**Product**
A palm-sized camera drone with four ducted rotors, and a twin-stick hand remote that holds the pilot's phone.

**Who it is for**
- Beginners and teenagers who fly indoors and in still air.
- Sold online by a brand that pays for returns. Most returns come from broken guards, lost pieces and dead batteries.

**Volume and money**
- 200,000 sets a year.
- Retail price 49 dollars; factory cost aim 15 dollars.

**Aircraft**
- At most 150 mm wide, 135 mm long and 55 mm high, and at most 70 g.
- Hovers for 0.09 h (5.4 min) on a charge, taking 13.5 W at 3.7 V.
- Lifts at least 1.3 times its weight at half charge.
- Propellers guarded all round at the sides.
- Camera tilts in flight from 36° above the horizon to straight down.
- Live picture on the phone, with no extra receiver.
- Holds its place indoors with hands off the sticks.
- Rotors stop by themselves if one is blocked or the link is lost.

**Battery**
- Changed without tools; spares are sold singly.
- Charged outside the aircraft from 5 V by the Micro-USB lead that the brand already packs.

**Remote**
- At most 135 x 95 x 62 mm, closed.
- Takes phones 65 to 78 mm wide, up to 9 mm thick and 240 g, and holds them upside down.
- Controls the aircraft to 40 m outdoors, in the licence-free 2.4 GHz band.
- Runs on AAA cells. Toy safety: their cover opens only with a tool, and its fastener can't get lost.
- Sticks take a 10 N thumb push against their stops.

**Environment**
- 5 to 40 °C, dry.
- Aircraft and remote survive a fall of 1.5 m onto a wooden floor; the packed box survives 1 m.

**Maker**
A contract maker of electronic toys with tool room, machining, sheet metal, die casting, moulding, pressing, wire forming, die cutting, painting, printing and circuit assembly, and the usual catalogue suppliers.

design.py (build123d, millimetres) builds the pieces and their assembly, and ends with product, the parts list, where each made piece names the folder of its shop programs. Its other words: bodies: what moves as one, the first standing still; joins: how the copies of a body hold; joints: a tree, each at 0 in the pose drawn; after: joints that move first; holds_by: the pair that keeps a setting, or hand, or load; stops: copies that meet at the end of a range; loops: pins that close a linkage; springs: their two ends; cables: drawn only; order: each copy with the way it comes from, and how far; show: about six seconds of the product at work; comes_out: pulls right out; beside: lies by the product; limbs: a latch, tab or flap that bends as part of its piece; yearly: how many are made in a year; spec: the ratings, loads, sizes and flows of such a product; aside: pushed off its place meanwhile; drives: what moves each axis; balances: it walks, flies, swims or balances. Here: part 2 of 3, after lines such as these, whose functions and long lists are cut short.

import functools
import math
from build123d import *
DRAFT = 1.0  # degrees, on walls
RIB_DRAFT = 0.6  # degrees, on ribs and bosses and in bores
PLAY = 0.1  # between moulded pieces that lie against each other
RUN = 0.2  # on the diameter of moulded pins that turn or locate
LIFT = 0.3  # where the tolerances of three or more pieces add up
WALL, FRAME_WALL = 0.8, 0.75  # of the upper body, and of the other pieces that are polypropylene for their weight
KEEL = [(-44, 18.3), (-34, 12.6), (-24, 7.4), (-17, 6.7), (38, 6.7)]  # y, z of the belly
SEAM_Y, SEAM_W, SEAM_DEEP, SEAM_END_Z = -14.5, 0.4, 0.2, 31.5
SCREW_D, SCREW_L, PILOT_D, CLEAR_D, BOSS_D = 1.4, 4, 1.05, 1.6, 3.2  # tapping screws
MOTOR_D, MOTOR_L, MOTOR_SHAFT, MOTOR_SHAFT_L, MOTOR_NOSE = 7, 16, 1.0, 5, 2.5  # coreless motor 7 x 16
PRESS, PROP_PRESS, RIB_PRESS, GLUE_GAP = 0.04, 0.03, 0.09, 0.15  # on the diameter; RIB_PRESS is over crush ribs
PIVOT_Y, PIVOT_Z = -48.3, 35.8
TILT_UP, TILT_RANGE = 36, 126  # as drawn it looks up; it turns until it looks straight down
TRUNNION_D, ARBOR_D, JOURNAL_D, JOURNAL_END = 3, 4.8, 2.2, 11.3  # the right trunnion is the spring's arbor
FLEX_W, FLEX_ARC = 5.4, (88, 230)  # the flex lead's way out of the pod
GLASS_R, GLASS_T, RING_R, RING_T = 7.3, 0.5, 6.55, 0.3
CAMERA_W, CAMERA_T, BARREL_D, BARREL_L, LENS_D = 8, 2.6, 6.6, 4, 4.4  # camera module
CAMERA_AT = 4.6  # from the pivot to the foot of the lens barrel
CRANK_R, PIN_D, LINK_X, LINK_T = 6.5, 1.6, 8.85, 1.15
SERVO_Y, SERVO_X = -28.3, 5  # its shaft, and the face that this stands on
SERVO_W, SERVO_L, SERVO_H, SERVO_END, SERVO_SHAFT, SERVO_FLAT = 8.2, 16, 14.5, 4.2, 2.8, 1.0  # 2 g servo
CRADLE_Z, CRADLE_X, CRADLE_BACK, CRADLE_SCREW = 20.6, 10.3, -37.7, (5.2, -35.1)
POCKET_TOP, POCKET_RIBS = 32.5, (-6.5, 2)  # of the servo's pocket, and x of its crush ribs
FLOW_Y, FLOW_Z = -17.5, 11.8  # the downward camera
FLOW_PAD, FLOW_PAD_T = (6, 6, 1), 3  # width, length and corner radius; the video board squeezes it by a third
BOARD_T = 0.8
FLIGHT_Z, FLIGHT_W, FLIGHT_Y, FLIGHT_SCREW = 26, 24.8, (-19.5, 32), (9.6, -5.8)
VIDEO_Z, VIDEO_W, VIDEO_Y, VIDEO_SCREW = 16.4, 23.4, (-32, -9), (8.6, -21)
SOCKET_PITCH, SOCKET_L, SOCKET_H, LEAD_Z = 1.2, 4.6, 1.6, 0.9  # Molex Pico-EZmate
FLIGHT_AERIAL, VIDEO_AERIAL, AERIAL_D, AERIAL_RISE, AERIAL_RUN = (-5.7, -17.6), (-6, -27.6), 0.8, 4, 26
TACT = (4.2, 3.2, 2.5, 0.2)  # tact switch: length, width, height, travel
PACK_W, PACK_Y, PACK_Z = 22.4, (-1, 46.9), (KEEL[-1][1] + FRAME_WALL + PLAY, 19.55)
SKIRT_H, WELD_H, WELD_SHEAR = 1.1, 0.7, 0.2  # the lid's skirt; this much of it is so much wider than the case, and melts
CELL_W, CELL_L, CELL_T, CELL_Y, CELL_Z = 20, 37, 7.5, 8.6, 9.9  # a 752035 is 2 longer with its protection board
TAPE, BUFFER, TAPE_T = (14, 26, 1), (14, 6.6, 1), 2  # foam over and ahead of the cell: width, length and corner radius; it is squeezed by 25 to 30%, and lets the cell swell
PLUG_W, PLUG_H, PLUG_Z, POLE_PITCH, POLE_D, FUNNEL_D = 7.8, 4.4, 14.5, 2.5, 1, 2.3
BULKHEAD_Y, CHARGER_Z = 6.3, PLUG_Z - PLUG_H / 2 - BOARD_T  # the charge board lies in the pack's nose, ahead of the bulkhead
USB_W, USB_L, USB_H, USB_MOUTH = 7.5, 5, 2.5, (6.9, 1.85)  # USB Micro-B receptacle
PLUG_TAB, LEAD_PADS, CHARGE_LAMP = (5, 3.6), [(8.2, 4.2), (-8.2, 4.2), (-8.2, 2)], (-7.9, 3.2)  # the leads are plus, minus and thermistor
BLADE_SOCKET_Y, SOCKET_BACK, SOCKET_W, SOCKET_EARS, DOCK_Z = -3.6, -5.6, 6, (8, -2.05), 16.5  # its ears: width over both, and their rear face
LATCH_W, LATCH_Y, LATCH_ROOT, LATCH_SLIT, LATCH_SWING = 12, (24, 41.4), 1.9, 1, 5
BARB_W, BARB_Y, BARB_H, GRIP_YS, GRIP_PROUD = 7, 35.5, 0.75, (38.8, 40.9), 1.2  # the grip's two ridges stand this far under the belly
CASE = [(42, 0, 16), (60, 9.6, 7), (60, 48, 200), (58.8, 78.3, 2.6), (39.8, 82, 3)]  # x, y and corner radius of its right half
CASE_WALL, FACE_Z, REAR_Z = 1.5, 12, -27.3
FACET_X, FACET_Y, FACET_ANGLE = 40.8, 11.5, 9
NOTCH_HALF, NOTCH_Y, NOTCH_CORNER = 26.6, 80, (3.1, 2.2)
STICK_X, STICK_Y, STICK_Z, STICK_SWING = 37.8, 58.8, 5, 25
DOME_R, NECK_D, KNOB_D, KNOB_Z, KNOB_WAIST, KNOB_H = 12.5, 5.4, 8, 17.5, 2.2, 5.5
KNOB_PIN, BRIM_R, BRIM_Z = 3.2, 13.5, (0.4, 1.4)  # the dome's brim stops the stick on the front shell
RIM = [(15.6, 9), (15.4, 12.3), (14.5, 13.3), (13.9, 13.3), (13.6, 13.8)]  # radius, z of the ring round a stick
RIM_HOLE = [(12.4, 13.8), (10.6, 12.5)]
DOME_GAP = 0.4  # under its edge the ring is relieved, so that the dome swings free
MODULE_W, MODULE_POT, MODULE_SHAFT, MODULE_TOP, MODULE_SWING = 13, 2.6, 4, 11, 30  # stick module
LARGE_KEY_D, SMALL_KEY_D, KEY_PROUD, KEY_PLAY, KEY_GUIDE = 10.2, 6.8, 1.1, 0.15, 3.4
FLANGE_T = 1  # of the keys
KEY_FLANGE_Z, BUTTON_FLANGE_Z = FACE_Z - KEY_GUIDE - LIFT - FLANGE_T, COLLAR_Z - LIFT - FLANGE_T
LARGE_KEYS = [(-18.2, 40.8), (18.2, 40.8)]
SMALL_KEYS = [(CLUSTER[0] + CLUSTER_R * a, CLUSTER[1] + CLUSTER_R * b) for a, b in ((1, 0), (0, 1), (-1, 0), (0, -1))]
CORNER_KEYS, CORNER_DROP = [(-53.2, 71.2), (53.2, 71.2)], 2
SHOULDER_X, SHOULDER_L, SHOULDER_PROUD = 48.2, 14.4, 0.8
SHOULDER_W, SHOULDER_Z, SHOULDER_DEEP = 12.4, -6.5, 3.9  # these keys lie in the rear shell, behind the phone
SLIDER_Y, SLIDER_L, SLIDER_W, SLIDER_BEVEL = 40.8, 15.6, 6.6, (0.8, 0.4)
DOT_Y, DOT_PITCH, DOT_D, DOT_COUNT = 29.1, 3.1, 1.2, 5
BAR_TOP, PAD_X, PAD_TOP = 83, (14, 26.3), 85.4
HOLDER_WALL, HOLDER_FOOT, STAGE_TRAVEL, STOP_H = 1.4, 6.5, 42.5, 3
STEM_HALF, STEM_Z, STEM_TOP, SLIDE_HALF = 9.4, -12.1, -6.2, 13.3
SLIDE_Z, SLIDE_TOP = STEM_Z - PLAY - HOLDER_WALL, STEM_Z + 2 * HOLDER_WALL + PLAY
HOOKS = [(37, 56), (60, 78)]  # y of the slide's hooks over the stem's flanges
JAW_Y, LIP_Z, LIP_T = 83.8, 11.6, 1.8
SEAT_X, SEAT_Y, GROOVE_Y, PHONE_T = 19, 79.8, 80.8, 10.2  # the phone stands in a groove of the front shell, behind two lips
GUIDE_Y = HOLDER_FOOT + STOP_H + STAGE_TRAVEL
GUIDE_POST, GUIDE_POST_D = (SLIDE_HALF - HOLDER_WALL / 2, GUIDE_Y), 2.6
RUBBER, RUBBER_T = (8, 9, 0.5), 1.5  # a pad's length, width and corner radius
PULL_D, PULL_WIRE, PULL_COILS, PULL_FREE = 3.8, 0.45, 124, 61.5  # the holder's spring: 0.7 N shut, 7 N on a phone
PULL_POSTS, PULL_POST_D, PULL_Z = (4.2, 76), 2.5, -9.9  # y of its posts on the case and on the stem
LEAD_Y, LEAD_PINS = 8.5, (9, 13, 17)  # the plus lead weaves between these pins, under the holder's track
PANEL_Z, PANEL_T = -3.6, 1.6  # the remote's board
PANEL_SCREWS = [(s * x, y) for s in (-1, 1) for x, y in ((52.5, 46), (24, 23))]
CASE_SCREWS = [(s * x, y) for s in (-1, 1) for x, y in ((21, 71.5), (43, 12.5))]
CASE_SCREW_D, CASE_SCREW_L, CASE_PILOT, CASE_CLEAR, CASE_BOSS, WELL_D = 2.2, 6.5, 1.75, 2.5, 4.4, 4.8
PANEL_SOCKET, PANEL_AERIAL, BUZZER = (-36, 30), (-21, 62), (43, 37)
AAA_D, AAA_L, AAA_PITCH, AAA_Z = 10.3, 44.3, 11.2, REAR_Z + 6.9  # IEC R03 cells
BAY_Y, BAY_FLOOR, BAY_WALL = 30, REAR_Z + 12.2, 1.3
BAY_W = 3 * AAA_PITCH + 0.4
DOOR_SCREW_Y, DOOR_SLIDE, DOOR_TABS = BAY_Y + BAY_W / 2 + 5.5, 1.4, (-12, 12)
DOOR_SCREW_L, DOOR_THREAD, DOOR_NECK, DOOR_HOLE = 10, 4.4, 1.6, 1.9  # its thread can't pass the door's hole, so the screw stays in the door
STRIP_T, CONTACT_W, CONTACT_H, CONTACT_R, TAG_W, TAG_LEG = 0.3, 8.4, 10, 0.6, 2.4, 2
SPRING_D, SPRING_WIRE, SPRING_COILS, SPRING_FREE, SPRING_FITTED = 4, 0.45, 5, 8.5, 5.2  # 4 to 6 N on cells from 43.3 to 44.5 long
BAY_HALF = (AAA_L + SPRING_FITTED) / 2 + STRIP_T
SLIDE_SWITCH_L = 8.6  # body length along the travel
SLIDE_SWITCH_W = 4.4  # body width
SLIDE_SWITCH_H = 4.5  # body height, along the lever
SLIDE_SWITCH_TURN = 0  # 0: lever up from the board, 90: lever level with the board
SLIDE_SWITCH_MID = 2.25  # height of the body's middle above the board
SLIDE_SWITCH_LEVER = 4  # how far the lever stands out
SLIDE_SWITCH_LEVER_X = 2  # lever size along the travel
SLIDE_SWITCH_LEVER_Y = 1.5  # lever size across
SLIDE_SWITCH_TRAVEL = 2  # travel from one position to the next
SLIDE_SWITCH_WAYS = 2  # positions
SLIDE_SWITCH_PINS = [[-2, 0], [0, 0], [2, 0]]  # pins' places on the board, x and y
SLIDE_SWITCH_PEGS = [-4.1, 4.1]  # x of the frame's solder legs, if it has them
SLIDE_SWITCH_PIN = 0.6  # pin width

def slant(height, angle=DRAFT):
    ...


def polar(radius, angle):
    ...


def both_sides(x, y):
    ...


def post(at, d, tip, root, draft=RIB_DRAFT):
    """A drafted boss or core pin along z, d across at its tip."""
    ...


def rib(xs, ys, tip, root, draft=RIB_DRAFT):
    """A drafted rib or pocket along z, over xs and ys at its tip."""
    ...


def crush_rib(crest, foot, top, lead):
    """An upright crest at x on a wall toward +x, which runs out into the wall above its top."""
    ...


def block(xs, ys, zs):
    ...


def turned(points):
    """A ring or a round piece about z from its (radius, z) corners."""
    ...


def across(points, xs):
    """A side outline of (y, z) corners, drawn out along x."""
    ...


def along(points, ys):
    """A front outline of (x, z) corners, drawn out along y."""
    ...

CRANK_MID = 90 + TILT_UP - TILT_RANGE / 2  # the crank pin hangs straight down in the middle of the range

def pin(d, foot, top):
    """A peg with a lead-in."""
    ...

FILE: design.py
def make_window_ring():
    """Keeps the window in the bezel."""
    with BuildPart() as ring:
        with BuildSketch():
            Circle(GLASS_R)
            Circle(RING_R, mode=Mode.SUBTRACT)
        extrude(amount=RING_T)
    return ring.part


def make_camera_module():
    with BuildPart() as module:
        Box(CAMERA_W, CAMERA_W, CAMERA_T, align=(Align.CENTER, Align.CENTER, Align.MAX))
        add(pin(BARREL_D, 0, BARREL_L))
    return module.part


def make_camera_lens():
    with BuildPart() as lens:
        with BuildSketch(Plane.XZ):
            with BuildLine():
                Polyline((0, BARREL_L + 0.9), (0, BARREL_L), (LENS_D / 2, BARREL_L), (LENS_D / 2, BARREL_L + 0.2))
                RadiusArc((LENS_D / 2, BARREL_L + 0.2), (0, BARREL_L + 0.9), -3.9)
            make_face()
        revolve(axis=Axis.Z)
    return lens.part


def d_section(d, flat):
    """A shaft's section with one flat, that far from the axis."""
    with BuildSketch() as section:
        Circle(d / 2)
        with Locations((-flat - d / 2, 0)):
            Rectangle(d, d, mode=Mode.SUBTRACT)
    return section.sketch


CRANK_HUB, CRANK_T = (SERVO_X + 1, LINK_X - 0.15), 1.1
SERVO_TIP = CRANK_HUB[1] - 0.8  # the screw draws the crank onto the end of the shaft


def make_servo_case():
    with BuildPart() as case:
        with BuildSketch():
            with Locations((0, SERVO_L / 2 - SERVO_END)):
                RectangleRounded(SERVO_W, SERVO_L, 0.8)
        extrude(amount=-SERVO_H)
        Cylinder(3, 1.6)
        Cylinder(SERVO_SHAFT / 2 + 0.03, 6, mode=Mode.SUBTRACT)
    return case.part


def make_servo_output():
    with BuildPart() as output:
        add(pin(SERVO_SHAFT, -2.95, SERVO_TIP - SERVO_X))
        add(block((-SERVO_FLAT, -2), (-2, 2), (CRANK_HUB[0] - SERVO_X - 0.15, 5)), mode=Mode.SUBTRACT)
        with Locations((0, 0, SERVO_TIP - SERVO_X)):
            Hole(PILOT_D / 2, SCREW_L)
    return output.part


def make_servo_crank():
    foot, top = CRANK_HUB
    with BuildPart() as crank:
        with BuildSketch(Plane.XY.offset(top)):
            with Locations((CRANK_R / 2, 0)):
                SlotCenterToCenter(CRANK_R, 3.2)
        extrude(amount=-CRANK_T)
        add(turned([(0, foot), (2.4, foot), (2.4, top), (0, top)]))
        with Locations((CRANK_R, 0)):
            add(pin(PIN_D, top, LINK_X + LINK_T - 0.05))
        extrude(d_section(SERVO_SHAFT + PLAY, SERVO_FLAT + PLAY / 2), amount=SERVO_TIP, mode=Mode.SUBTRACT)
        with Locations((0, 0, top)):
            Hole(CLEAR_D / 2)
    return crank.part


def make_tilt_link():
    length = SERVO_Y - PIVOT_Y
    with BuildPart() as link:
        with BuildSketch():
            with Locations((length / 2, 0)):
                Rectangle(length, 2)
            with Locations((0, 0), (length, 0)):
                Circle(PIN_D / 2 + 1.05)
                Circle((PIN_D + RUN) / 2, mode=Mode.SUBTRACT)
        extrude(amount=LINK_T)
    return link.part


CRADLE_NOSE, CRADLE_RIB = [(-43.3, CRADLE_Z), (-53.3, 26)], FRAME_WALL  # its walls are this thick at the top


def flex_window():
    return rib((-FLEX_W / 2 - 0.3, FLEX_W / 2 + 0.3), (CRADLE_BACK - 1, SERVO_Y - SERVO_W / 2 - 1.5), PIVOT_Z + 2.4, CRADLE_Z - 1)


def make_camera_cradle():
    floor, outer, seat = CRADLE_Z + FRAME_WALL, CRADLE_X + CRADLE_RIB, (JOURNAL_D + RUN) / 2
    pocket = CRADLE_RIB + slant(POCKET_TOP - floor, RIB_DRAFT)
    front = [*CRADLE_NOSE, (-52, 37.4), (-49.9, 40), (-44, 42.4), (CRADLE_BACK + 0.8, 42.8)]
    tails = {1: [(-34, 35.5), (SERVO_Y + 7.3, 34.5), (SERVO_Y + 7.6, CRADLE_Z)], -1: [(CRADLE_BACK + 1.4, CRADLE_Z)]}
    servo_x, servo_y = (SERVO_X - SERVO_H - PLAY, SERVO_X + PLAY), (SERVO_Y - SERVO_W / 2 - PLAY, SERVO_Y + SERVO_W / 2 + PLAY)
    with BuildPart() as cradle:
        add(block((-outer, outer), (CRADLE_NOSE[0][0], servo_y[1] + 1.4), (CRADLE_Z, floor)))
        for side, tail in tails.items():  # the left wall runs on, and keeps the link on its pins
            add(rib((side * CRADLE_X, side * outer), (-60, -15), 44, CRADLE_Z) & across([*front, *tail], (-12, 12)))
        add(rib((-CRADLE_X - 0.4, LINK_X - 0.45), (CRADLE_BACK, CRADLE_BACK + CRADLE_RIB), 43.9, CRADLE_Z))
        add(rib((0, CRADLE_X + 0.4), (CRADLE_BACK, CRADLE_BACK + CRADLE_RIB), PIVOT_Z - CRANK_R - 2.3, CRADLE_Z))
        add(rib((servo_x[0] - pocket, servo_x[1] + pocket), (servo_y[0] - pocket, servo_y[1] + pocket), POCKET_TOP, CRADLE_Z))  # the servo's pocket
        add(rib(servo_x, servo_y, floor, POCKET_TOP + 1), mode=Mode.SUBTRACT)
        add([rib((x - 0.4, x + 0.4), (servo_y[0] - 0.4, servo_y[1] + 0.4), PIVOT_Z + SERVO_END - SERVO_L, floor - 0.1) for x in POCKET_RIBS])
        grips = [((x, SERVO_Y + side * SERVO_W / 2), 90 * side) for x in POCKET_RIBS for side in (1, -1)] + [((SERVO_X, SERVO_Y), 0), ((SERVO_X - SERVO_H, SERVO_Y), 180)]
        add([Location(*grip) * crush_rib(-RIB_PRESS / 2, floor - 0.1, POCKET_TOP - 1.2, POCKET_TOP) for grip in grips])  # these grip the servo
        with BuildSketch(Plane.YZ):  # the bearings, open upward
            with Locations((PIVOT_Y, PIVOT_Z)):
                Circle(seat)
                Polygon((-seat, 0), (seat, 0), (seat + 0.2, 10), (-seat - 0.2, 10), align=None)
        extrude(amount=12, both=True, mode=Mode.SUBTRACT)
        add(flex_window(), mode=Mode.SUBTRACT)
        add([post(at, CLEAR_D, floor + 0.1, CRADLE_Z - 1, 0.01) for at in both_sides(*CRADLE_SCREW)], mode=Mode.SUBTRACT)
    return cradle.part


# ---------------------------------------------------------------- Boards, battery and bought parts of the aircraft

FLIGHT_OUTLINE = [(FLIGHT_W / 2 - 1.5, FLIGHT_Y[0]), (FLIGHT_W / 2, FLIGHT_Y[0] + 1.5), (FLIGHT_W / 2, FLIGHT_Y[1] - 4), (FLIGHT_W / 2 - 3, FLIGHT_Y[1])]
VIDEO_OUTLINE = [(VIDEO_W / 2 - 1.5, VIDEO_Y[0]), (VIDEO_W / 2, VIDEO_Y[0] + 1.5), (VIDEO_W / 2, VIDEO_Y[1] - 1), (VIDEO_W / 2 - 1, VIDEO_Y[1])]
CHARGER_OUTLINE = [(9.3, -0.15), (10.1, 0.65), (10.1, BULKHEAD_Y - RUN)]
BOARD_HOLE, AERIAL_HOLE, POLE_HOLE = 1.7, 0.9, 1.2


def mirrored(half):
    return [*half, *[(-x, y, *more) for x, y, *more in half[::-1]]]


def board(half, thickness, holes):
    """A bare board from the right half of its outline and its holes, as (diameter, places)."""
    with BuildPart() as plate:
        with BuildSketch():
            Polygon(*mirrored(half), align=None)
            for d, places in holes:
                with Locations(*places):
                    Circle(d / 2, mode=Mode.SUBTRACT)
        extrude(amount=thickness)
    return plate.part


def make_flight_board():
    return board(FLIGHT_OUTLINE, BOARD_T, [(BOARD_HOLE, both_sides(*FLIGHT_SCREW)), (POLE_HOLE, both_sides(POLE_PITCH / 2, BLADE_SOCKET_Y)), (AERIAL_HOLE, [FLIGHT_AERIAL])])


def make_video_board():
    return board(VIDEO_OUTLINE, BOARD_T, [(BOARD_HOLE, both_sides(*VIDEO_SCREW)), (AERIAL_HOLE, [VIDEO_AERIAL])])


def make_charge_board():
    return board(CHARGER_OUTLINE, BOARD_T, [])


def make_usb_socket():
    """The mouth looks toward -y, from the origin."""
    with BuildPart() as socket:
        with BuildSketch(Plane.XZ):
            with Locations((0, USB_H / 2)):
                RectangleRounded(USB_W, USB_H, 0.6)
        extrude(amount=-USB_L)
        with BuildSketch(Plane.XZ):
            with Locations((0, USB_H / 2)):
                RectangleRounded(*USB_MOUTH, 0.3)
                with Locations((0, 0.35)):
                    Rectangle(5, 0.6, mode=Mode.SUBTRACT)
        extrude(amount=-3.5, mode=Mode.SUBTRACT)
    return socket.part


def make_socket(poles):
    """Molex Pico-EZmate: the plug drops in from above, its leads leave toward -y."""
    width = SOCKET_PITCH * (poles - 1) + 3
    with BuildPart() as socket:
        add(block((-width / 2, width / 2), (-SOCKET_L / 2, SOCKET_L / 2), (0, SOCKET_H)))
        add(block((0.5 - width / 2, width / 2 - 0.5), (0.4 - SOCKET_L / 2, SOCKET_L / 2 - 0.6), (0.3, 2)), mode=Mode.SUBTRACT)
        add(block((0.9 - width / 2, width / 2 - 0.9), (-SOCKET_L, 0), (0.3, 2)), mode=Mode.SUBTRACT)
    return socket.part


def make_plug(poles):
    width = SOCKET_PITCH * (poles - 1) + 2 + PRESS
    with BuildPart() as plug:
        add(block((-width / 2, width / 2), (0.38 - SOCKET_L / 2, SOCKET_L / 2 - 0.58), (0.3, SOCKET_H)))
        add(block((0.45 - width / 2, width / 2 - 0.45), (-SOCKET_L / 2, 0), (0.3, SOCKET_H)))
    return plug.part


def make_flex_socket(kind):
    _, (width, length, height), (lead, z) = kind
    with BuildPart() as socket:
        Box(width, length, height, align=(Align.CENTER, Align.CENTER, Align.MIN))
        add(block((-lead / 2, lead / 2), (-length, -length / 2 + 0.6), (z - 0.2, z + 0.2)), mode=Mode.SUBTRACT)
    return socket.part


def make_aerial():
    """A quarter wave at 2.4 GHz."""
    with BuildPart() as aerial:
        with BuildLine():
            FilletPolyline((0, 0, -1.4), (0, 0, AERIAL_RISE), (0, AERIAL_RUN, AERIAL_RISE), radius=1.5)
        with BuildSketch(Plane.XY.offset(-1.4)):
            Circle(AERIAL_D / 2)
        sweep()
    return aerial.part


def make_tact_body():
    length, width, height, travel = TACT
    with BuildPart() as body:
        Box(length, width, height - 0.7, align=(Align.CENTER, Align.CENTER, Align.MIN))
        with GridLocations(length, 2.15, 2, 2):
            Box(0.5, 0.5, 0.4, align=(Align.CENTER, Align.CENTER, Align.MIN))
        add(post((0, 0), 2.5, 1.2 - travel, height, 0.01), mode=Mode.SUBTRACT)
    return body.part


def make_tact_button():
    with BuildPart() as button:
        add(pin(2.4, 1.2, TACT[2]))
    return button.part


def make_battery_socket():
    (width, ears), foot = SOCKET_EARS, PLUG_Z - PLUG_H / 2
    with BuildPart() as socket:
        add(block((-width / 2, width / 2), (SOCKET_BACK, ears), (foot, DOCK_Z + 1)))
        chamfer(socket.faces().sort_by(Axis.Z)[0].edges(), 0.5)
        add(block((-SOCKET_W / 2, SOCKET_W / 2), (SOCKET_BACK, PACK_Y[0] - PLAY), (foot + 0.5, FLIGHT_Z)))
        for x, y in both_sides(POLE_PITCH / 2, BLADE_SOCKET_Y):
            add(Pos(x, y) * pin(POLE_D, FLIGHT_Z, FLIGHT_Z + 1.8))
            add(Location((x, PACK_Y[0] - PLAY, PLUG_Z), (-90, 0, 0)) * pin(POLE_D, 0, 4))
    return socket.part


LID_Z = PACK_Z[1] - FRAME_WALL


def make_cell_plug():
    foot, r = CHARGER_Z + BOARD_T, POLE_D / 2
    with BuildPart() as plug:
        add(block((-PLUG_W / 2, PLUG_W / 2), (PACK_Y[0], BULKHEAD_Y - RUN), (foot, LID_Z - 0.05)))
        add(block((-PLUG_TAB[0] - 0.7, PLUG_TAB[0] + 0.7), (PLUG_TAB[1] - 1.8, PLUG_TAB[1] + 1.8), (foot, foot + 0.3)))  # its two solder tabs
        funnel = turned([(0, 0), (FUNNEL_D / 2, 0), (r, 0.9), (r, 4.4), (0, 4.4)])
        add([Location((x, y, PLUG_Z), (-90, 0, 0)) * funnel for x, y in both_sides(POLE_PITCH / 2, PACK_Y[0])], mode=Mode.SUBTRACT)
    return plug.part


def make_cell():
    with BuildPart() as cell:
        add(block((-CELL_W / 2, CELL_W / 2), (CELL_Y, CELL_Y + CELL_L), (CELL_Z, CELL_Z + CELL_T)))
        fillet(cell.edges().filter_by(Axis.Y), 1.2)
    return cell.part


def die_cut(outline, thickness):
    with BuildPart() as pad:
        with BuildSketch():
            RectangleRounded(*outline)
        extrude(amount=thickness)
    return pad.part


def make_cell_tape():
    return die_cut(TAPE, TAPE_T)


def make_cell_buffer():
    return die_cut(BUFFER, TAPE_T)


def make_camera_pad():
    return die_cut(FLOW_PAD, FLOW_PAD_T)


def pack_outline(inset, z):
    with BuildSketch(Plane.XY.offset(z)) as plan:
        with Locations((0, sum(PACK_Y) / 2)):
            RectangleRounded(PACK_W - 2 * inset, PACK_Y[1] - PACK_Y[0] - 2 * inset, 2 - inset)
    return plan.sketch


def pack_body(inset=0.0):
    """The battery case up to its lid, or the room in it."""
    with BuildPart() as body:
        extrude(pack_outline(inset, LID_Z), amount=PACK_Z[0] + inset - LID_Z, taper=RIB_DRAFT)
        if not inset:
            chamfer(body.faces().sort_by(Axis.Z)[0].edges(), 0.4)
    return body.part


def under_bed():
    """The case is hollow from below under the cell's flat bed, but for two runners and the frame round the latch's tongue."""
    well, zs = LATCH_W / 2 + LATCH_SLIT, (PACK_Z[0] - 1, CELL_Z - FRAME_WALL)
    front, back = BULKHEAD_Y + FRAME_WALL, PACK_Y[1] + 1
    return [*[block((side * (well + FRAME_WALL), side * PACK_W), (front, back), zs) for side in (1, -1)],
            block((-well, well), (front, LATCH_Y[0] - LATCH_ROOT + 0.4), zs), block((-well, well), (LATCH_Y[1] + LATCH_SLIT + FRAME_WALL, back), zs)]


def make_battery_case():
    floor, well, wall = PACK_Z[0], LATCH_W / 2 + LATCH_SLIT, PACK_W / 2
    root, tip = LATCH_Y
    with BuildPart() as room:
        add(pack_body(FRAME_WALL))
        add(block((-wall, wall), (BULKHEAD_Y + 0.3, PACK_Y[1]), (floor, CELL_Z)), mode=Mode.SUBTRACT)  # the cell's bed
        for half, top in ((wall, PLUG_Z - 1), (BUFFER[0] / 2, CELL_Z + CELL_T)):  # the bulkhead; the cell's leads pass over its low ends
            add(rib((-half, half), (BULKHEAD_Y, BULKHEAD_Y + FRAME_WALL), top, floor), mode=Mode.SUBTRACT)
        add([rib((side * (wall - 1.8), side * wall), (y, y + FRAME_WALL), CHARGER_Z, floor) for side in (1, -1) for y in (1.2, 4.3)], mode=Mode.SUBTRACT)  # these carry the charge board
    with BuildPart() as case:
        add(pack_body())
        add([room.part, *under_bed(), block((-well, well), (root, tip + LATCH_SLIT), (floor - 1, CELL_Z + 1))], mode=Mode.SUBTRACT)
        add(rib((-PLUG_W / 2 - PLAY, PLUG_W / 2 + PLAY), (PACK_Y[0] - 1, PACK_Y[0] + 2), CHARGER_Z - USB_H - RUN, LID_Z + 1), mode=Mode.SUBTRACT)  # for the plug and the USB socket
        add(post(CHARGE_LAMP, 1.2, floor + FRAME_WALL + PLAY, floor - 1), mode=Mode.SUBTRACT)
        add(across([(root, floor), (tip, floor), (tip, floor + FRAME_WALL), (root, floor + LATCH_ROOT)], (-LATCH_W / 2, LATCH_W / 2)))  # the latch's tongue tapers from a thick root
        add(across([(BARB_Y - 2.4, floor), (BARB_Y - 0.4, floor - BARB_H), (BARB_Y, floor - BARB_H), (BARB_Y, floor)], (-BARB_W / 2, BARB_W / 2)))
        add([rib((0.5 - LATCH_W / 2, LATCH_W / 2 - 0.5), (y - 0.4, y + 0.4), KEEL[-1][1] - GRIP_PROUD, floor) for y in GRIP_YS])
    return case.part


def make_battery_lid():
    """Its skirt makes a shear joint: the foot leads it into the case, and the step above melts into the case's wall."""
    with BuildPart() as lid:
        extrude(pack_outline(FRAME_WALL - WELD_SHEAR, LID_Z), amount=-WELD_H)
        extrude(pack_outline(FRAME_WALL + PLAY, LID_Z), amount=-SKIRT_H)
        extrude(pack_outline(2 * FRAME_WALL + PLAY, LID_Z), amount=-SKIRT_H, mode=Mode.SUBTRACT)
        add(block((-PLUG_W / 2 - RUN, PLUG_W / 2 + RUN), (PACK_Y[0], BULKHEAD_Y), (0, LID_Z)), mode=Mode.SUBTRACT)  # the plug stands here
        extrude(pack_outline(0, LID_Z), amount=FRAME_WALL)
    return lid.part


def make_motor_can():
    with BuildPart() as can:
        Cylinder(MOTOR_D / 2, MOTOR_L, align=(Align.CENTER, Align.CENTER, Align.MAX))
        fillet(can.edges().group_by(Axis.Z)[-1], 0.4)
        with Locations((0, 0, 0.2)):
            Cylinder(MOTOR_NOSE / 2, 0.6)
        with Locations((0, 0, -MOTOR_L)):
            Cylinder(MOTOR_D / 2 - 0.5, 0.8, mode=Mode.SUBTRACT)  # the brush cap lies inside the rim
        with Locations((0, 0, 0.5)):
            Hole(MOTOR_SHAFT / 2 + 0.03, MOTOR_L - 1.5)
    return can.part


def make_motor_shaft():
    with BuildPart() as shaft:
        with Locations((0, 0, MOTOR_SHAFT_L)):
            Cylinder(MOTOR_SHAFT / 2, MOTOR_SHAFT_L + MOTOR_L - 3, align=(Align.CENTER, Align.CENTER, Align.MAX))
        chamfer(shaft.edges().group_by(Axis.Z)[-1], 0.1)
    return shaft.part


def make_tapping_screw(d, length, thread=None):
    """A captive one is necked between its head and its thread."""
    head, high = round(1.9 * d, 1), 0.83 * d
    shank = [(d / 2, thread - length), (DOOR_NECK / 2, thread - length), (DOOR_NECK / 2, 0)] if thread else [(d / 2, 0)]
    with BuildPart() as screw:
        add(turned([(0, -length), (0.1 * d, -length), (d / 2, 0.8 * d - length), *shank, (head / 2, 0), (head / 2, 0.48 * d), (0.35 * head, high), (0, high)]))
        with Locations((0, 0, high)):
            Box(0.5 * head, 0.2 * d, high, mode=Mode.SUBTRACT)
            Box(0.2 * d, 0.5 * head, high, mode=Mode.SUBTRACT)
    return screw.part


# ---------------------------------------------------------------- Remote

CASE_DRAFT, CASE_EDGE, CREASE_R = 1.5, 1.6, 4
PANEL_TOP = PANEL_Z + PANEL_T
SHOULDER_SLOPE = math.degrees(math.atan2(CASE[-1][1] - CASE[-2][1], CASE[-2][0] - CASE[-1][0]))
SHOULDER_Y = CASE[-1][1] - slant(SHOULDER_X - CASE[-1][0], SHOULDER_SLOPE)
SHOULDERS = [Location((side * SHOULDER_X, SHOULDER_Y), -side * SHOULDER_SLOPE) for side in (-1, 1)]  # y points out of the case
STICKS = both_sides(-STICK_X, STICK_Y)
STICK_PLACES = [Location(place, turn) for place, turn in zip(STICKS, (0, -90))]  # the potentiometers face inward
DOTS = [((k - DOT_COUNT // 2) * DOT_PITCH, DOT_Y) for k in range(DOT_COUNT)]
KEY_KINDS = [(LARGE_KEYS, LARGE_KEY_D, 0), (SMALL_KEYS, SMALL_KEY_D, 0), (CORNER_KEYS, SMALL_KEY_D, CORNER_DROP)]
CELL_YS = [BAY_Y + k * AAA_PITCH for k in (-1, 0, 1)]


def phone_groove(reach=90):
    """In the front shell's top edge, open toward the rear shell; the pads lie in its deeper middle."""
    return rib((-NOTCH_HALF, NOTCH_HALF), (SEAT_Y, reach), PHONE_T, -0.1).fuse(rib((-SHOULDER_X, SHOULDER_X), (GROOVE_Y, reach), PHONE_T, -0.1))


@functools.cache
def case_body(end, inset=0.0):
    """The front (end 1) or the rear half of the case as one solid, or the room in it."""
    depth = (FACE_Z if end > 0 else -REAR_Z) - inset
    with BuildPart() as body:
        with BuildSketch():
            Polygon(*[corner[:2] for corner in mirrored(CASE)], align=None)
            for x, y, radius in mirrored(CASE):
                fillet(vertices().sort_by_distance((x, y, 0))[0], radius)
            if inset:
                offset(amount=-inset)
        extrude(amount=depth, taper=CASE_DRAFT)
        if end > 0:  # the face falls away toward both sides and the foot
            for at, turn in (((FACET_X, 0), (0, FACET_ANGLE, 0)), ((-FACET_X, 0), (0, -FACET_ANGLE, 0)), ((0, FACET_Y), (FACET_ANGLE, 0, 0))):
                split(bisect_by=Plane(Location((*at, depth), turn)), keep=Keep.BOTTOM)
        else:  # the back falls away under the fingers
            for side in (1, -1):
                split(bisect_by=Plane(Location((side * (FACET_X + 11), 0, depth), (0, side * 35, 0))), keep=Keep.BOTTOM)
        if not inset:
            for radius, rim in ((CREASE_R, False), (CASE_EDGE, True)):
                walls = [e for f in body.faces() if abs(f.normal_at().Z) < 0.1 for e in f.edges()]
                fillet(list({e for f in body.faces() if f.normal_at().Z > 0.5 for e in f.edges() if (e in walls) == rim}), radius)
        half, foot, (run, rise) = NOTCH_HALF + inset, NOTCH_Y - inset, NOTCH_CORNER
        with BuildSketch():  # the holder's jaw lies here
            Polygon(*mirrored([(half - run + inset, foot), (half, foot + rise - inset), (half, 90)]), align=None)
        extrude(amount=-REAR_Z, taper=-RIB_DRAFT, mode=Mode.SUBTRACT)
        if end > 0:
            add(rib((-SHOULDER_X, SHOULDER_X), (GROOVE_Y - inset, 90), -0.1, FACE_Z) if inset else phone_groove(), mode=Mode.SUBTRACT)
    return body.part if end > 0 else body.part.mirror(Plane.XY)


def front_skin():
    """The front shell's outside, with the rings round the sticks and the bevel round the slider."""
    with BuildPart() as skin:
        add(case_body(1))
        with Locations(*STICKS):
            add(turned([(0, RIM[0][1]), *RIM, (0, RIM[-1][1])]))
            add(turned([(0, RIM_HOLE[1][1]), *RIM_HOLE[::-1], (RIM_HOLE[0][0], 15), (0, 15)]), mode=Mode.SUBTRACT)
        for out, down in ((0, SLIDER_BEVEL[1]), (SLIDER_BEVEL[0], 0)):
            with BuildSketch(Plane.XY.offset(FACE_Z - down)):
                with Locations((0, SLIDER_Y)):
                    SlotOverall(SLIDER_L + 2 * out, SLIDER_W + 2 * out)
        loft(ruled=True, mode=Mode.SUBTRACT)
    return skin.part


def brim_stop(r):
    """Where the top of the dome's brim lies at that radius, as (radius, z), when the stick is over."""
    out, up = tuple((Rot(0, 0, STICK_SWING) * Pos(r, BRIM_Z[1])).position)[:2]
    return out, STICK_Z + up

def make_remote_front():
    inner, wall, lip = FACE_Z - 0.5, (NOTCH_Y - CASE_WALL + 0.15, SEAT_Y - 0.25), RUBBER[0] / 2
    with BuildPart() as room:
        add(case_body(1, CASE_WALL))
        for places, d, drop in KEY_KINDS:
            add([post(at, d + 2.3, FACE_Z - KEY_GUIDE - drop, FACE_Z) for at in places], mode=Mode.SUBTRACT)
    with BuildPart() as shell:
        add(front_skin())
        add(room.part, mode=Mode.SUBTRACT)
        for places, tip in ((PANEL_SCREWS, PANEL_TOP), (CASE_SCREWS, PANEL_Z - 1)):
            add([post(at, CASE_BOSS, tip, FACE_Z - CASE_WALL / 2 - slant(max(abs(at[0]) - FACET_X, 0), FACET_ANGLE)) for at in places])
        # A tongue, a rib and two posts bear on the holder's stem and slide
        add(rib((0.1 - SLIDE_HALF, SLIDE_HALF - 0.1), wall, SLIDE_TOP + PLAY, 0.5).cut(rib((-STEM_HALF - LIFT, STEM_HALF + LIFT), (70, 90), STEM_TOP + PLAY, STEM_Z)))
        add(rib((2 - STEM_HALF, STEM_HALF - 2), (PANEL_OUTLINE[-1][1] + 1.5, PANEL_OUTLINE[-1][1] + 2.5), STEM_TOP + PLAY, inner))
        add([post(at, GUIDE_POST_D, SLIDE_TOP + PLAY, inner) for at in both_sides(*GUIDE_POST)])
        add([block((x - lip, x + lip), (wall[1], JAW_Y - RUN), (PHONE_T, LIP_Z - LIFT)) for x in (-SEAT_X, SEAT_X)])  # lips in front of the phone's lower edge
        add([post(at, CASE_PILOT - 0.15, FACE_Z - 4, PANEL_TOP - 1) for at in PANEL_SCREWS], mode=Mode.SUBTRACT)
        add([post(at, CASE_PILOT - 0.15, FACE_Z - 6.5, PANEL_Z - 2) for at in CASE_SCREWS], mode=Mode.SUBTRACT)
        with Locations(*STICKS):  # the domes' brims stop on these cones
            near, far = (brim_stop(r) for r in (DOME_R + DOME_GAP, BRIM_R + LIFT))
            add(turned([(0, 13), (RIM_HOLE[1][0], 13), RIM_HOLE[1], near, far, (BRIM_R + 0.5, 10.9), (BRIM_R + 0.55, 8), (0, 8)]), mode=Mode.SUBTRACT)
        for places, d, drop in KEY_KINDS:
            add([post(at, d + 2 * KEY_PLAY, FACE_Z + 0.1 - drop / 2, FACE_Z - KEY_GUIDE - drop - 0.1) for at in places], mode=Mode.SUBTRACT)
        with BuildSketch(Plane.XY.offset(FACE_Z)):
            with Locations((0, SLIDER_Y)):
                SlotOverall(SLIDER_L, SLIDER_W)
            with Locations(*DOTS):
                Circle(DOT_D / 2)
        extrude(amount=-CASE_WALL, mode=Mode.SUBTRACT)
    return shell.part


DOOR_X, DOOR_Y = BAY_HALF + 2, (BAY_Y - BAY_W / 2, DOOR_SCREW_Y + 5.5)
DOOR_TAB_Y = DOOR_Y[0] - DOOR_SLIDE + 0.1
DOOR_Z, DOOR_CUP_D, DOOR_CUP_Z, DOOR_HEAD_Z = REAR_Z + CASE_WALL, 7, REAR_Z + 2 + DOOR_SCREW_L - DOOR_THREAD, REAR_Z + 2
WELL_Z = PANEL_Z - 2.3  # the case screws' heads bear here


def rear_pockets():
    """What is sunk into the rear shell from behind: screw wells, cell bay and the door's seat."""
    with BuildPart() as pockets:
        add(rib((-BAY_HALF, BAY_HALF), (BAY_Y - BAY_W / 2, BAY_Y + BAY_W / 2), BAY_FLOOR, REAR_Z - 1))
        add(block((-DOOR_X - 0.15, DOOR_X + 0.15), (DOOR_Y[0] - 0.15, DOOR_Y[1] + DOOR_SLIDE + 0.15), (REAR_Z - 1, DOOR_Z)))
        with BuildSketch(Plane.XY.offset(REAR_Z)):
            with Locations((0, DOOR_SCREW_Y + DOOR_SLIDE / 2)):
                SlotCenterToCenter(DOOR_SLIDE, DOOR_CUP_D + 0.5, rotation=90)
        extrude(amount=DOOR_CUP_Z - REAR_Z, taper=RIB_DRAFT)
        add(post((0, DOOR_SCREW_Y), CASE_PILOT, DOOR_CUP_Z + DOOR_THREAD + 0.6, DOOR_CUP_Z - 1, 0.01))
        add([post(at, WELL_D, WELL_Z, REAR_Z - 1) for at in CASE_SCREWS])
        for side in (1, -1):  # slits for the contacts' tags
            add([block((side * BAY_HALF, side * (BAY_HALF - STRIP_T - PLAY)), (y - TAG_W / 2 - PLAY, y + TAG_W / 2 + PLAY), (BAY_FLOOR - 0.1, BAY_FLOOR + BAY_WALL)) for y in CELL_YS])
    return pockets.part


def make_remote_rear():
    back, floor = REAR_Z + 0.5, BAY_FLOOR + BAY_WALL
    with BuildPart() as shell:
        add(case_body(-1))
        add(case_body(-1, CASE_WALL), mode=Mode.SUBTRACT)
        add(rib((-BAY_HALF - BAY_WALL, BAY_HALF + BAY_WALL), (BAY_Y - BAY_W / 2 - BAY_WALL, BAY_Y + BAY_W / 2 + BAY_WALL), floor, back))
        add(block((-DOOR_X - 1.4, DOOR_X + 1.4), (DOOR_Y[0] - 1.3, DOOR_Y[1] + DOOR_SLIDE + 1.4), (back, DOOR_Z + BAY_WALL)))
        add(rib((-5, 5), (BAY_Y + BAY_W / 2 + 0.5, DOOR_SCREW_Y + DOOR_SLIDE + 5), DOOR_CUP_Z + BAY_WALL, back))
        add(post((0, DOOR_SCREW_Y), CASE_BOSS, floor, back))
        add([post(at, WELL_D + 2.6, PANEL_Z, back) for at in CASE_SCREWS])
        for side in (1, -1):  # the holder's slide runs on two rails and between two guides, which stop its lugs; its foot stops on two ribs
            add(rib((side * (STEM_HALF - 1.6), side * (STEM_HALF - 0.4)), (BAY_Y + BAY_W / 2 + 0.5, NOTCH_Y - 0.8), SLIDE_Z - PLAY, back))
            add(rib((side * (SLIDE_HALF + 0.15), side * (SLIDE_HALF + 1.35)), (GUIDE_Y, NOTCH_Y - 0.8), SLIDE_TOP, back))
            add(rib((side * 4, side * 5.2), (CASE_WALL, HOLDER_FOOT - 0.05), STEM_Z - PLAY, back))
            add([post((side * x, LEAD_Y + 0.9 * (-1) ** k), 1.6, back + 4.5, back) for k, x in enumerate(LEAD_PINS)])
        add([post((0, PULL_POSTS[0]), PULL_POST_D, STEM_TOP, back), rib((-0.6, 0.6), (CASE_WALL, PULL_POSTS[0]), PULL_Z - PULL_WIRE, back)])  # the holder's spring hooks on here
        add(rear_pockets(), mode=Mode.SUBTRACT)
        add([post(at, CASE_CLEAR, PANEL_Z, WELL_Z - 0.1, 0.01) for at in CASE_SCREWS], mode=Mode.SUBTRACT)
        add([Pos(at) * turned([(0, PANEL_Z - 1), (CASE_BOSS / 2 + PLAY, PANEL_Z - 1), (CASE_BOSS / 2 + 0.35, PANEL_Z), (0, PANEL_Z)]) for at in CASE_SCREWS], mode=Mode.SUBTRACT)
        add([rib((x - 3.2, x + 3.2), (DOOR_Y[0] - 2, DOOR_Y[0] + 1), DOOR_Z, floor + 0.1) for x in DOOR_TABS], mode=Mode.SUBTRACT)
        add(rib((-SLIDE_HALF - PLAY, SLIDE_HALF + PLAY), (NOTCH_Y - 3, NOTCH_Y + 1), SLIDE_Z - PLAY, 1), mode=Mode.SUBTRACT)
        add([place * rib((-SHOULDER_L / 2 - KEY_PLAY, SHOULDER_L / 2 + KEY_PLAY), (-3, 2), SHOULDER_Z - SHOULDER_W / 2 - KEY_PLAY, 1) for place in SHOULDERS], mode=Mode.SUBTRACT)
        with BuildSketch(Plane.XY.offset(REAR_Z)):  # the buzzer's grille
            with Locations(BUZZER):
                with GridLocations(0, 3, 1, 4):
                    SlotOverall(9, 1.5)
        extrude(amount=CASE_WALL, mode=Mode.SUBTRACT)
    return shell.part


def make_battery_door():
    with BuildPart() as door:
        add(block((-DOOR_X, DOOR_X), DOOR_Y, (REAR_Z, DOOR_Z)))
        add([block((x - 3, x + 3), (DOOR_TAB_Y, DOOR_Y[0] + 1.2), (DOOR_Z, DOOR_Z + 1.1)) for x in DOOR_TABS])
        add(post((0, DOOR_SCREW_Y), DOOR_CUP_D - 0.1, DOOR_CUP_Z, DOOR_Z))
        add(post((0, DOOR_SCREW_Y), CASE_BOSS, DOOR_CUP_Z - DOOR_THREAD, DOOR_CUP_Z), mode=Mode.SUBTRACT)  # the undone screw's thread lies in here
        with Locations(Location((0, DOOR_SCREW_Y, REAR_Z), (180, 0, 0))):
            CounterBoreHole(DOOR_HOLE / 2, WELL_D / 2 - 0.1, DOOR_HEAD_Z - REAR_Z)
    return door.part


def key(d, drop):
    top, seat = FACE_Z + KEY_PROUD - drop, KEY_FLANGE_Z + FLANGE_T - drop
    foot, r = PANEL_TOP + TACT[2], d / 2
    with BuildPart() as cap:
        with BuildSketch(Plane.XZ):
            with BuildLine():
                Polyline((r - 0.9, top), (r - 0.45, top), (r - 0.05, top - 0.4), (r + 0.03, seat), (r + 0.55, seat), (r + 0.55, seat - FLANGE_T), (r - 1.05, seat - FLANGE_T), (r - 1.15, top - 1.4),
                         (1.1, top - 1.4), (0.95, foot), (0, foot), (0, top - 0.3))
                TangentArc((0, top - 0.3), (r - 0.9, top), tangent=(1, 0))  # dished for the thumb
            make_face()
        revolve(axis=Axis.Z)
        webs = turned([(0, foot + 0.5), (1.1, foot + 0.5), (r - 0.6, seat - 0.9), (r - 0.5, top - 1.3), (0, top - 1.3)])
        with PolarLocations(0, 2, angular_range=180):  # stiffen the stem
            add(webs & rib((-r, r), (-0.55, 0.55), foot, top))
    return cap.part


def make_large_key():
    return key(LARGE_KEY_D, 0)


def make_small_key():
    return key(SMALL_KEY_D, 0)


def make_corner_key():
    return key(SMALL_KEY_D, CORNER_DROP)


SHOULDER_SEAT = -CASE_WALL - slant(SHOULDER_W + 1, CASE_DRAFT) - LIFT


def make_shoulder_key():
    """z points out of the case, and y to its back."""
    with BuildPart() as cap:
        with BuildSketch(Plane.XY.offset(SHOULDER_SEAT)):
            RectangleRounded(SHOULDER_L, SHOULDER_W, 0.8)
        extrude(amount=SHOULDER_PROUD - SHOULDER_SEAT, taper=DRAFT)
        fillet(cap.faces().sort_by(Axis.Z)[-1].edges(), 0.6)
        with BuildSketch(Plane.XY.offset(SHOULDER_SEAT)):  # flange
            with Locations((0, 0.4)):
                RectangleRounded(SHOULDER_L + 1.6, SHOULDER_W + 0.8, 0.8)
        extrude(amount=-FLANGE_T)
        add([rib((side * 0.7, side * (SHOULDER_L / 2 - 1.2)), (1.2 - SHOULDER_W / 2, SHOULDER_W / 2 - 1.2), SHOULDER_PROUD - 1.2, -SHOULDER_DEEP) for side in (1, -1)], mode=Mode.SUBTRACT)
        add(across([(-2.6, SHOULDER_SEAT - FLANGE_T), (-1, -SHOULDER_DEEP), (2.4, -SHOULDER_DEEP), (2.4, SHOULDER_SEAT - FLANGE_T)], (-0.7, 0.7)))  # its ramp leads the switch's button on
    return cap.part


SIDE_SWITCH, SIDE_BUTTON = (6.2, 3.6, 7, 3.3), (3.4, 4)  # length, width, height, and its button's tip from the middle; the button's diameter and height


def on_side_button(d, start, end):
    return Location((0, 0, SIDE_BUTTON[1]), (-90, 0, 0)) * pin(d, start, end)


def make_side_switch_body():
    length, width, height, tip = SIDE_SWITCH
    with BuildPart() as body:
        Box(length, width, height, align=(Align.CENTER, Align.CENTER, Align.MIN))
        add(on_side_button(SIDE_BUTTON[0] + PLAY, 0.4 - TACT[3], tip), mode=Mode.SUBTRACT)
    return body.part


def make_side_switch_button():
    with BuildPart() as button:
        add(on_side_button(SIDE_BUTTON[0], 0.4, SIDE_SWITCH[3]))
    return button.part


def make_slide_switch_body():
    run = SLIDE_SWITCH_TRAVEL * (SLIDE_SWITCH_WAYS - 1)
    with BuildPart() as body:
        with Locations(Location((0, 0, SLIDE_SWITCH_MID), (SLIDE_SWITCH_TURN, 0, 0))):
            Box(SLIDE_SWITCH_L - 0.4, SLIDE_SWITCH_W - 0.4, SLIDE_SWITCH_H)  # base
            with Locations((0, 0, 0.4)):
                Box(SLIDE_SWITCH_L, SLIDE_SWITCH_W, SLIDE_SWITCH_H - 0.8)  # steel frame folded round it
            with Locations((0, 0, SLIDE_SWITCH_H / 2)):
                Box(SLIDE_SWITCH_LEVER_X + run + 0.2, SLIDE_SWITCH_LEVER_Y + 0.2, 2, mode=Mode.SUBTRACT)
        with Locations(*[(x, y, -1.2) for x, y in SLIDE_SWITCH_PINS]):
            Box(SLIDE_SWITCH_PIN, 0.4, 4)
        for x in SLIDE_SWITCH_PEGS:
            with Locations((x, 0, -1)):
                Box(0.3, 1.1, 4)
    return body.part


def make_slide_switch_lever():
    with BuildPart() as lever:  # drawn at the -x end of its travel
        with Locations(Location((-SLIDE_SWITCH_TRAVEL * (SLIDE_SWITCH_WAYS - 1) / 2, 0, SLIDE_SWITCH_MID), (SLIDE_SWITCH_TURN, 0, 0))):
            with Locations((0, 0, SLIDE_SWITCH_H / 2 - 0.95)):
                Box(SLIDE_SWITCH_LEVER_X, SLIDE_SWITCH_LEVER_Y, SLIDE_SWITCH_LEVER + 0.95, align=(Align.CENTER, Align.CENTER, Align.MIN))
    return lever.part


SLIDER_PLATE, SLIDER_T = FACE_Z - CASE_WALL - LIFT, 1


def make_power_slider():
    """It stands on the switch's lever, shut in by the front shell; its slot is longer than the switch travels."""
    lever_top, x, y = PANEL_TOP + SLIDE_SWITCH_H + SLIDE_SWITCH_LEVER, (SLIDE_SWITCH_LEVER_X + PLAY) / 2, (SLIDE_SWITCH_LEVER_Y + RUN) / 2
    length = SLIDER_L - SLIDE_SWITCH_TRAVEL - 2 * LIFT
    with BuildPart() as slider:
        with BuildSketch(Plane.XY.offset(SLIDER_PLATE)):
            SlotOverall(SLIDER_L + SLIDE_SWITCH_TRAVEL + 1, SLIDER_W + 2)
        extrude(amount=-SLIDER_T)
        with BuildSketch(Plane.XY.offset(SLIDER_PLATE)):
            SlotOverall(length, SLIDER_W - 0.4)
        extrude(amount=1.5)
        with BuildSketch(Plane.XY.offset(SLIDER_PLATE + 1.5)):
            SlotOverall(9, 4.2)
        extrude(amount=1)
        with Locations((0, 0, SLIDER_PLATE + 2.5)):  # grip ridges
            with GridLocations(1.5, 0, 5, 1):
                Box(0.7, 2.8, 0.6)
        with BuildSketch(Plane.XY.offset(SLIDER_PLATE - SLIDER_T)):  # cored from behind
            SlotOverall(length - 2.2, SLIDER_W - 2.6)
        extrude(amount=1.3, mode=Mode.SUBTRACT)
        add(rib((-x - 1.1, x + 1.1), (-2.1, 2.1), lever_top - 2.8, SLIDER_PLATE + 0.4))
        add(block((-x, x), (-y, y), (0, lever_top)), mode=Mode.SUBTRACT)
    return slider.part


MODULE_PINS = [(MODULE_W / 2 + 2, y) for y in (-2.5, 0, 2.5)] + [(x, -MODULE_W / 2 - 2) for x in (-2.5, 0, 2.5)]
MODULE_LEGS = [(x, y) for x in (-5.8, 5.8) for y in (-5, 5)]
BALL_R, MODULE_FLAT, MODULE_SEAT = 3.4, 1.4, 6.5


def make_stick_module():
    """Two potentiometers on a sprung gimbal, about the stick's pivot."""
    foot, top, lean = PANEL_TOP - STICK_Z, 3.5, math.radians(MODULE_SWING)
    gate = lambda z: ((MODULE_SHAFT / 2 + 0.02) / math.cos(lean) + z * math.tan(lean), z)
    with BuildPart() as module:
        add(block((-MODULE_W / 2, MODULE_W / 2), (-MODULE_W / 2, MODULE_W / 2), (foot, top)))
        for turn in (0, -90):
            add(block((MODULE_W / 2, MODULE_W / 2 + MODULE_POT), (-4.7, 4.7), (foot, top - 1)).rotate(Axis.Z, turn))
        with Locations(*MODULE_PINS, *MODULE_LEGS):
            add(pin(0.8, foot, foot - 2.8))
        Sphere(BALL_R + 0.04, mode=Mode.SUBTRACT)
        add(turned([(0, 0), gate(0), gate(top + 1), (0, top + 1)]), mode=Mode.SUBTRACT)
    return module.part


def make_stick_lever():
    with BuildPart() as lever:
        Sphere(BALL_R)
        add(pin(MODULE_SHAFT, 0, MODULE_TOP - 1))
        add(block((-MODULE_FLAT, -3), (-3, 3), (MODULE_SEAT, MODULE_TOP)), mode=Mode.SUBTRACT)
    return lever.part


def make_stick_dome():
    with BuildPart() as stick:
        with BuildSketch(Plane.XZ):
            Circle(DOME_R)
            Rectangle(2 * BRIM_R, 2 * BRIM_Z[1])
            Circle(DOME_R - 1.2, mode=Mode.SUBTRACT)
            with Locations((0, BRIM_Z[0])):
                Rectangle(BRIM_R + 1, BRIM_R, align=Align.MIN, mode=Mode.INTERSECT)
        revolve(axis=Axis.Z)
        add(post((0, 0), NECK_D - 0.2, KNOB_Z, DOME_R - 0.6))
        add(pin(KNOB_PIN, KNOB_Z, KNOB_Z + 3))
        add(post((0, 0), MODULE_SHAFT + 2.6, MODULE_SEAT, DOME_R - 1.2))  # sits on the module's lever
        with BuildSketch():  # three crush ribs grip the lever; the ring round the stick keeps the dome from coming off
            add(d_section(MODULE_SHAFT + PLAY, MODULE_FLAT + PLAY / 2))
            with Locations(*[polar(r - RIB_PRESS / 2 + 0.5, angle) for r, angle in ((MODULE_SHAFT / 2, 60), (MODULE_FLAT, 180), (MODULE_SHAFT / 2, 300))]):
                Circle(0.5, mode=Mode.SUBTRACT)
        extrude(amount=MODULE_TOP - 1, mode=Mode.SUBTRACT)
        add(post((0, 0), 1.5, KNOB_Z - 1.5, MODULE_SEAT), mode=Mode.SUBTRACT)  # cores the neck
    return stick.part


def make_stick_knob():
    r, bore = KNOB_D / 2, (KNOB_PIN + GLUE_GAP) / 2
    with BuildPart() as knob:
        with BuildSketch(Plane.XZ):
            Polygon((bore + 0.25, 0), (NECK_D / 2 + 0.3, 0), (r, KNOB_WAIST), (r, KNOB_H - 0.8), (r - 0.5, KNOB_H), (2.2, KNOB_H), (1.7, KNOB_H - 0.7), (0, KNOB_H - 0.7), (0, 3.2), (bore, 3.2), (bore, 0.25), align=None)
        revolve(axis=Axis.Z)
        with PolarLocations(0, 10):  # a crown of teeth for the thumb
            add(along([(2, KNOB_H - 0.6), (r + 1, KNOB_H - 1.6), (r + 1, KNOB_H + 1), (2, KNOB_H + 1)], (-0.35, 0.35)), mode=Mode.SUBTRACT)
    return knob.part


def phone_channel(reach=PAD_X[1] + 1):
    """Under the holder's right jaw, between its back and its lip; it widens outward."""
    section = lambda x, g: Wire.make_polygon([(x, y, z) for y, z in ((NOTCH_Y - 0.5 - g, -g), (JAW_Y + g, -g), (JAW_Y + g, LIP_Z + g), (NOTCH_Y - 0.5 - g, LIP_Z + g))])
    return Solid.make_loft([section(0, 0), section(reach, slant(reach, RIB_DRAFT))], ruled=True)


def make_phone_holder():
    low, depth = NOTCH_Y + 0.05, LIP_Z + LIP_T - STEM_Z
    (a, b), (run, rise) = PAD_X, NOTCH_CORNER
    flange, end, top = SLIDE_HALF - HOLDER_WALL - PLAY, HOOKS[-1][1] - STAGE_TRAVEL, STEM_Z + HOLDER_WALL
    with BuildPart() as holder:
        with BuildSketch(Plane.XY.offset(STEM_Z)):
            Polygon(*mirrored([(b - run + PLAY, low), (b + PLAY, low + rise), (b - 1.2, PAD_TOP), (a + 0.6, PAD_TOP), (a, BAR_TOP)]), align=None)
        extrude(amount=depth, taper=RIB_DRAFT)
        add([phone_channel(), phone_channel().mirror(Plane.YZ)], mode=Mode.SUBTRACT)
        add([rib((side * (a + 1.8), side * (b - run - 0.2)), (low + 1.6, PAD_TOP - 1.6), -CASE_WALL, STEM_Z - 1) for side in (1, -1)], mode=Mode.SUBTRACT)  # cored from behind
        with Locations((0, (low + BAR_TOP) / 2, STEM_Z + depth)):
            Box(13.4, 0.8, 1.2, mode=Mode.SUBTRACT)  # nail groove
            with Locations(*both_sides(SLIDE_HALF, 0)):
                Box(SEAM_W, PAD_TOP - low, 2 * SEAM_DEEP, mode=Mode.SUBTRACT)
        # The stem: a channel over the spring, with two flanges at its foot
        add(rib((-STEM_HALF, STEM_HALF), (HOLDER_FOOT, low + 0.6), STEM_TOP, STEM_Z))
        add(across([(HOLDER_FOOT, STEM_Z), (end, STEM_Z), (end, top - 0.4), (end - 1.2, top), (HOLDER_FOOT, top)], (-flange, flange)))
        add(across([(HOLDER_FOOT - 2.5, STEM_TOP - 1.4), (HOLDER_FOOT + 2.5, STEM_TOP), (HOLDER_FOOT - 2.5, STEM_TOP)], (-flange, flange)), mode=Mode.SUBTRACT)  # leads it back into the case
        add(rib((HOLDER_WALL - STEM_HALF, STEM_HALF - HOLDER_WALL), (0, low + 0.6), STEM_TOP - HOLDER_WALL, STEM_Z - 1), mode=Mode.SUBTRACT)
        add(post((0, PULL_POSTS[1]), PULL_POST_D, STEM_Z, STEM_TOP - 1))
    return holder.part


def hook_rooms():
    """The steel that comes through the slide's plate and forms the undersides of its hooks."""
    return [rib((side * (STEM_HALF + RUN), side * (SLIDE_HALF - HOLDER_WALL)), ys, STEM_Z + HOLDER_WALL + PLAY, SLIDE_Z - 1) for side in (1, -1) for ys in HOOKS]


def foot_lead():
    """The bevel that leads the slide's foot over the cell bay."""
    return across([(HOLDER_FOOT - 0.3, SLIDE_Z), (HOLDER_FOOT - 0.3, SLIDE_Z + 0.6), (HOLDER_FOOT + 1.5, SLIDE_Z)], (-SLIDE_HALF - 3, SLIDE_HALF + 3))


def make_holder_slide():
    inner, plate, lug = SLIDE_HALF - HOLDER_WALL, STEM_Z - PLAY, SLIDE_HALF + 2
    with BuildPart() as slide:
        add(rib((0.05 - SLIDE_HALF, SLIDE_HALF - 0.05), (HOLDER_FOOT + 0.05, NOTCH_Y - 0.05), SLIDE_TOP, SLIDE_Z))
        add(block((-lug, lug), (HOLDER_FOOT, HOLDER_FOOT + STOP_H), (SLIDE_Z, SLIDE_Z + 2 * HOLDER_WALL)))
        add(rib((-STEM_HALF - LIFT, STEM_HALF + LIFT), (0, NOTCH_Y + 1), plate, SLIDE_TOP + 1), mode=Mode.SUBTRACT)
        add([rib((-inner, inner), ys, plate, SLIDE_TOP + 1) for ys in ((0, HOOKS[0][0] + PLAY), (HOOKS[0][1] - PLAY, HOOKS[1][0] + PLAY))], mode=Mode.SUBTRACT)
        add(hook_rooms(), mode=Mode.SUBTRACT)
        add(foot_lead(), mode=Mode.SUBTRACT)
    return slide.part


PULL_FOOT, PULL_FITTED = PULL_POSTS[0] + PULL_POST_D / 2 + 0.05, PULL_POSTS[1] - PULL_POSTS[0] - PULL_POST_D - PLAY


def coil_spring(d, wire, length):
    with BuildPart() as spring:
        with BuildSketch():
            Circle(d / 2)
            Circle(d / 2 - wire, mode=Mode.SUBTRACT)
        extrude(amount=length)
    return spring.part


def make_holder_spring():
    return coil_spring(PULL_D, PULL_WIRE, PULL_FITTED)


def make_friction_pad():
    return die_cut(RUBBER, RUBBER_T)


PANEL_OUTLINE = [(55.4, 17), (56.9, 18.5), (56.9, 74.6), (42, 77.5), (31, 77.5), (25.5, 67), (24.5, 66)]
PANEL_HOLE, MODULE_HOLE, SLIDE_HOLES, POST_HOLE = 2.5, 1, (0.9, 1.5), 3.3


def make_remote_board():
    pins = [tuple((place * Pos(*p)).position)[:2] for place in STICK_PLACES for p in MODULE_PINS + MODULE_LEGS]
    return board(PANEL_OUTLINE, PANEL_T, [(PANEL_HOLE, PANEL_SCREWS), (MODULE_HOLE, pins), (SLIDE_HOLES[0], [(x, SLIDER_Y) for x, _ in SLIDE_SWITCH_PINS]),
                                          (SLIDE_HOLES[1], [(x, SLIDER_Y) for x in SLIDE_SWITCH_PEGS]), (AERIAL_HOLE, [PANEL_AERIAL]), (POST_HOLE, both_sides(*GUIDE_POST))])


TAG_R = PLAY + STRIP_T / 2  # of the tag's middle, where it is bent over
TAG_L = BAY_WALL - PLAY + math.pi / 2 * TAG_R + TAG_LEG  # before that
END_TAGS, LINK_TAGS = [0], [-AAA_PITCH / 2, AAA_PITCH / 2]


def contact(ys, bent=True):
    """A plate with a tag for each cell, which is bent over behind the bay's floor; x runs from that floor to the door."""
    with BuildPart() as plate:
        with BuildSketch():
            Rectangle(CONTACT_H, CONTACT_W + ys[-1] - ys[0], align=(Align.MIN, Align.CENTER))
            fillet(vertices(), CONTACT_R)
        extrude(amount=STRIP_T)
        for y in ys:
            with BuildSketch(Plane.XZ.offset(-y)):
                with BuildLine():
                    root = Line((0, STRIP_T / 2), (PLAY - BAY_WALL if bent else -TAG_L, STRIP_T / 2))
                    if bent:
                        bend = JernArc(root @ 1, (-1, 0), TAG_R, -90)
                        Line(bend @ 1, bend @ 1 + (0, TAG_LEG))
                trace(line_width=STRIP_T)
            extrude(amount=TAG_W / 2, both=True)
    return plate.part


def make_end_contact():
    return contact(END_TAGS)


def make_link_contact():
    return contact(LINK_TAGS)


def make_cell_spring():
    return coil_spring(SPRING_D, SPRING_WIRE, SPRING_FITTED)


def make_aaa_cell():
    r = AAA_D / 2
    with BuildPart() as cell:
        add(turned([(0, 0), (r - 0.4, 0), (r, 0.5), (r, AAA_L - 1.7), (r - 0.4, AAA_L - 1.2), (1.85, AAA_L - 1.2), (1.85, AAA_L), (0, AAA_L)]))
    return cell.part


# ---------------------------------------------------------------- Places

def on_tilt_axis(y, down, x=0):
    """z along the tilt axis, and x pointing that many degrees below straight ahead."""
    forward, drop = polar(1, down)
    return Plane((x, y, PIVOT_Z), x_dir=(0, -forward, -drop), z_dir=(1, 0, 0)).location


def at(place, point=(0, 0, 0)):
    return [round(v, 3) for v in (place * Pos(*point)).position]


def way(place, direction):
    return [round(v, 4) for v in (place * Pos(*direction)).position - place.position]


POD = on_tilt_axis(PIVOT_Y, -TILT_UP)
OPTICS = POD * Rot(0, 90, 0)  # z along the optical axis
SERVO = on_tilt_axis(SERVO_Y, 0, SERVO_X)
CRANK = on_tilt_axis(SERVO_Y, CRANK_MID - TILT_UP)
POD_PIN, CRANK_PIN = at(POD, (*polar(CRANK_R, CRANK_MID), LINK_X)), at(CRANK, (CRANK_R, 0, LINK_X))
LINK = Plane(POD_PIN, x_dir=(0, 1, 0), z_dir=(1, 0, 0)).location
CAMERAS = [OPTICS * Pos(0, 0, CAMERA_AT), Location((0, FLOW_Y, FLOW_Z), (180, 0, 0))]
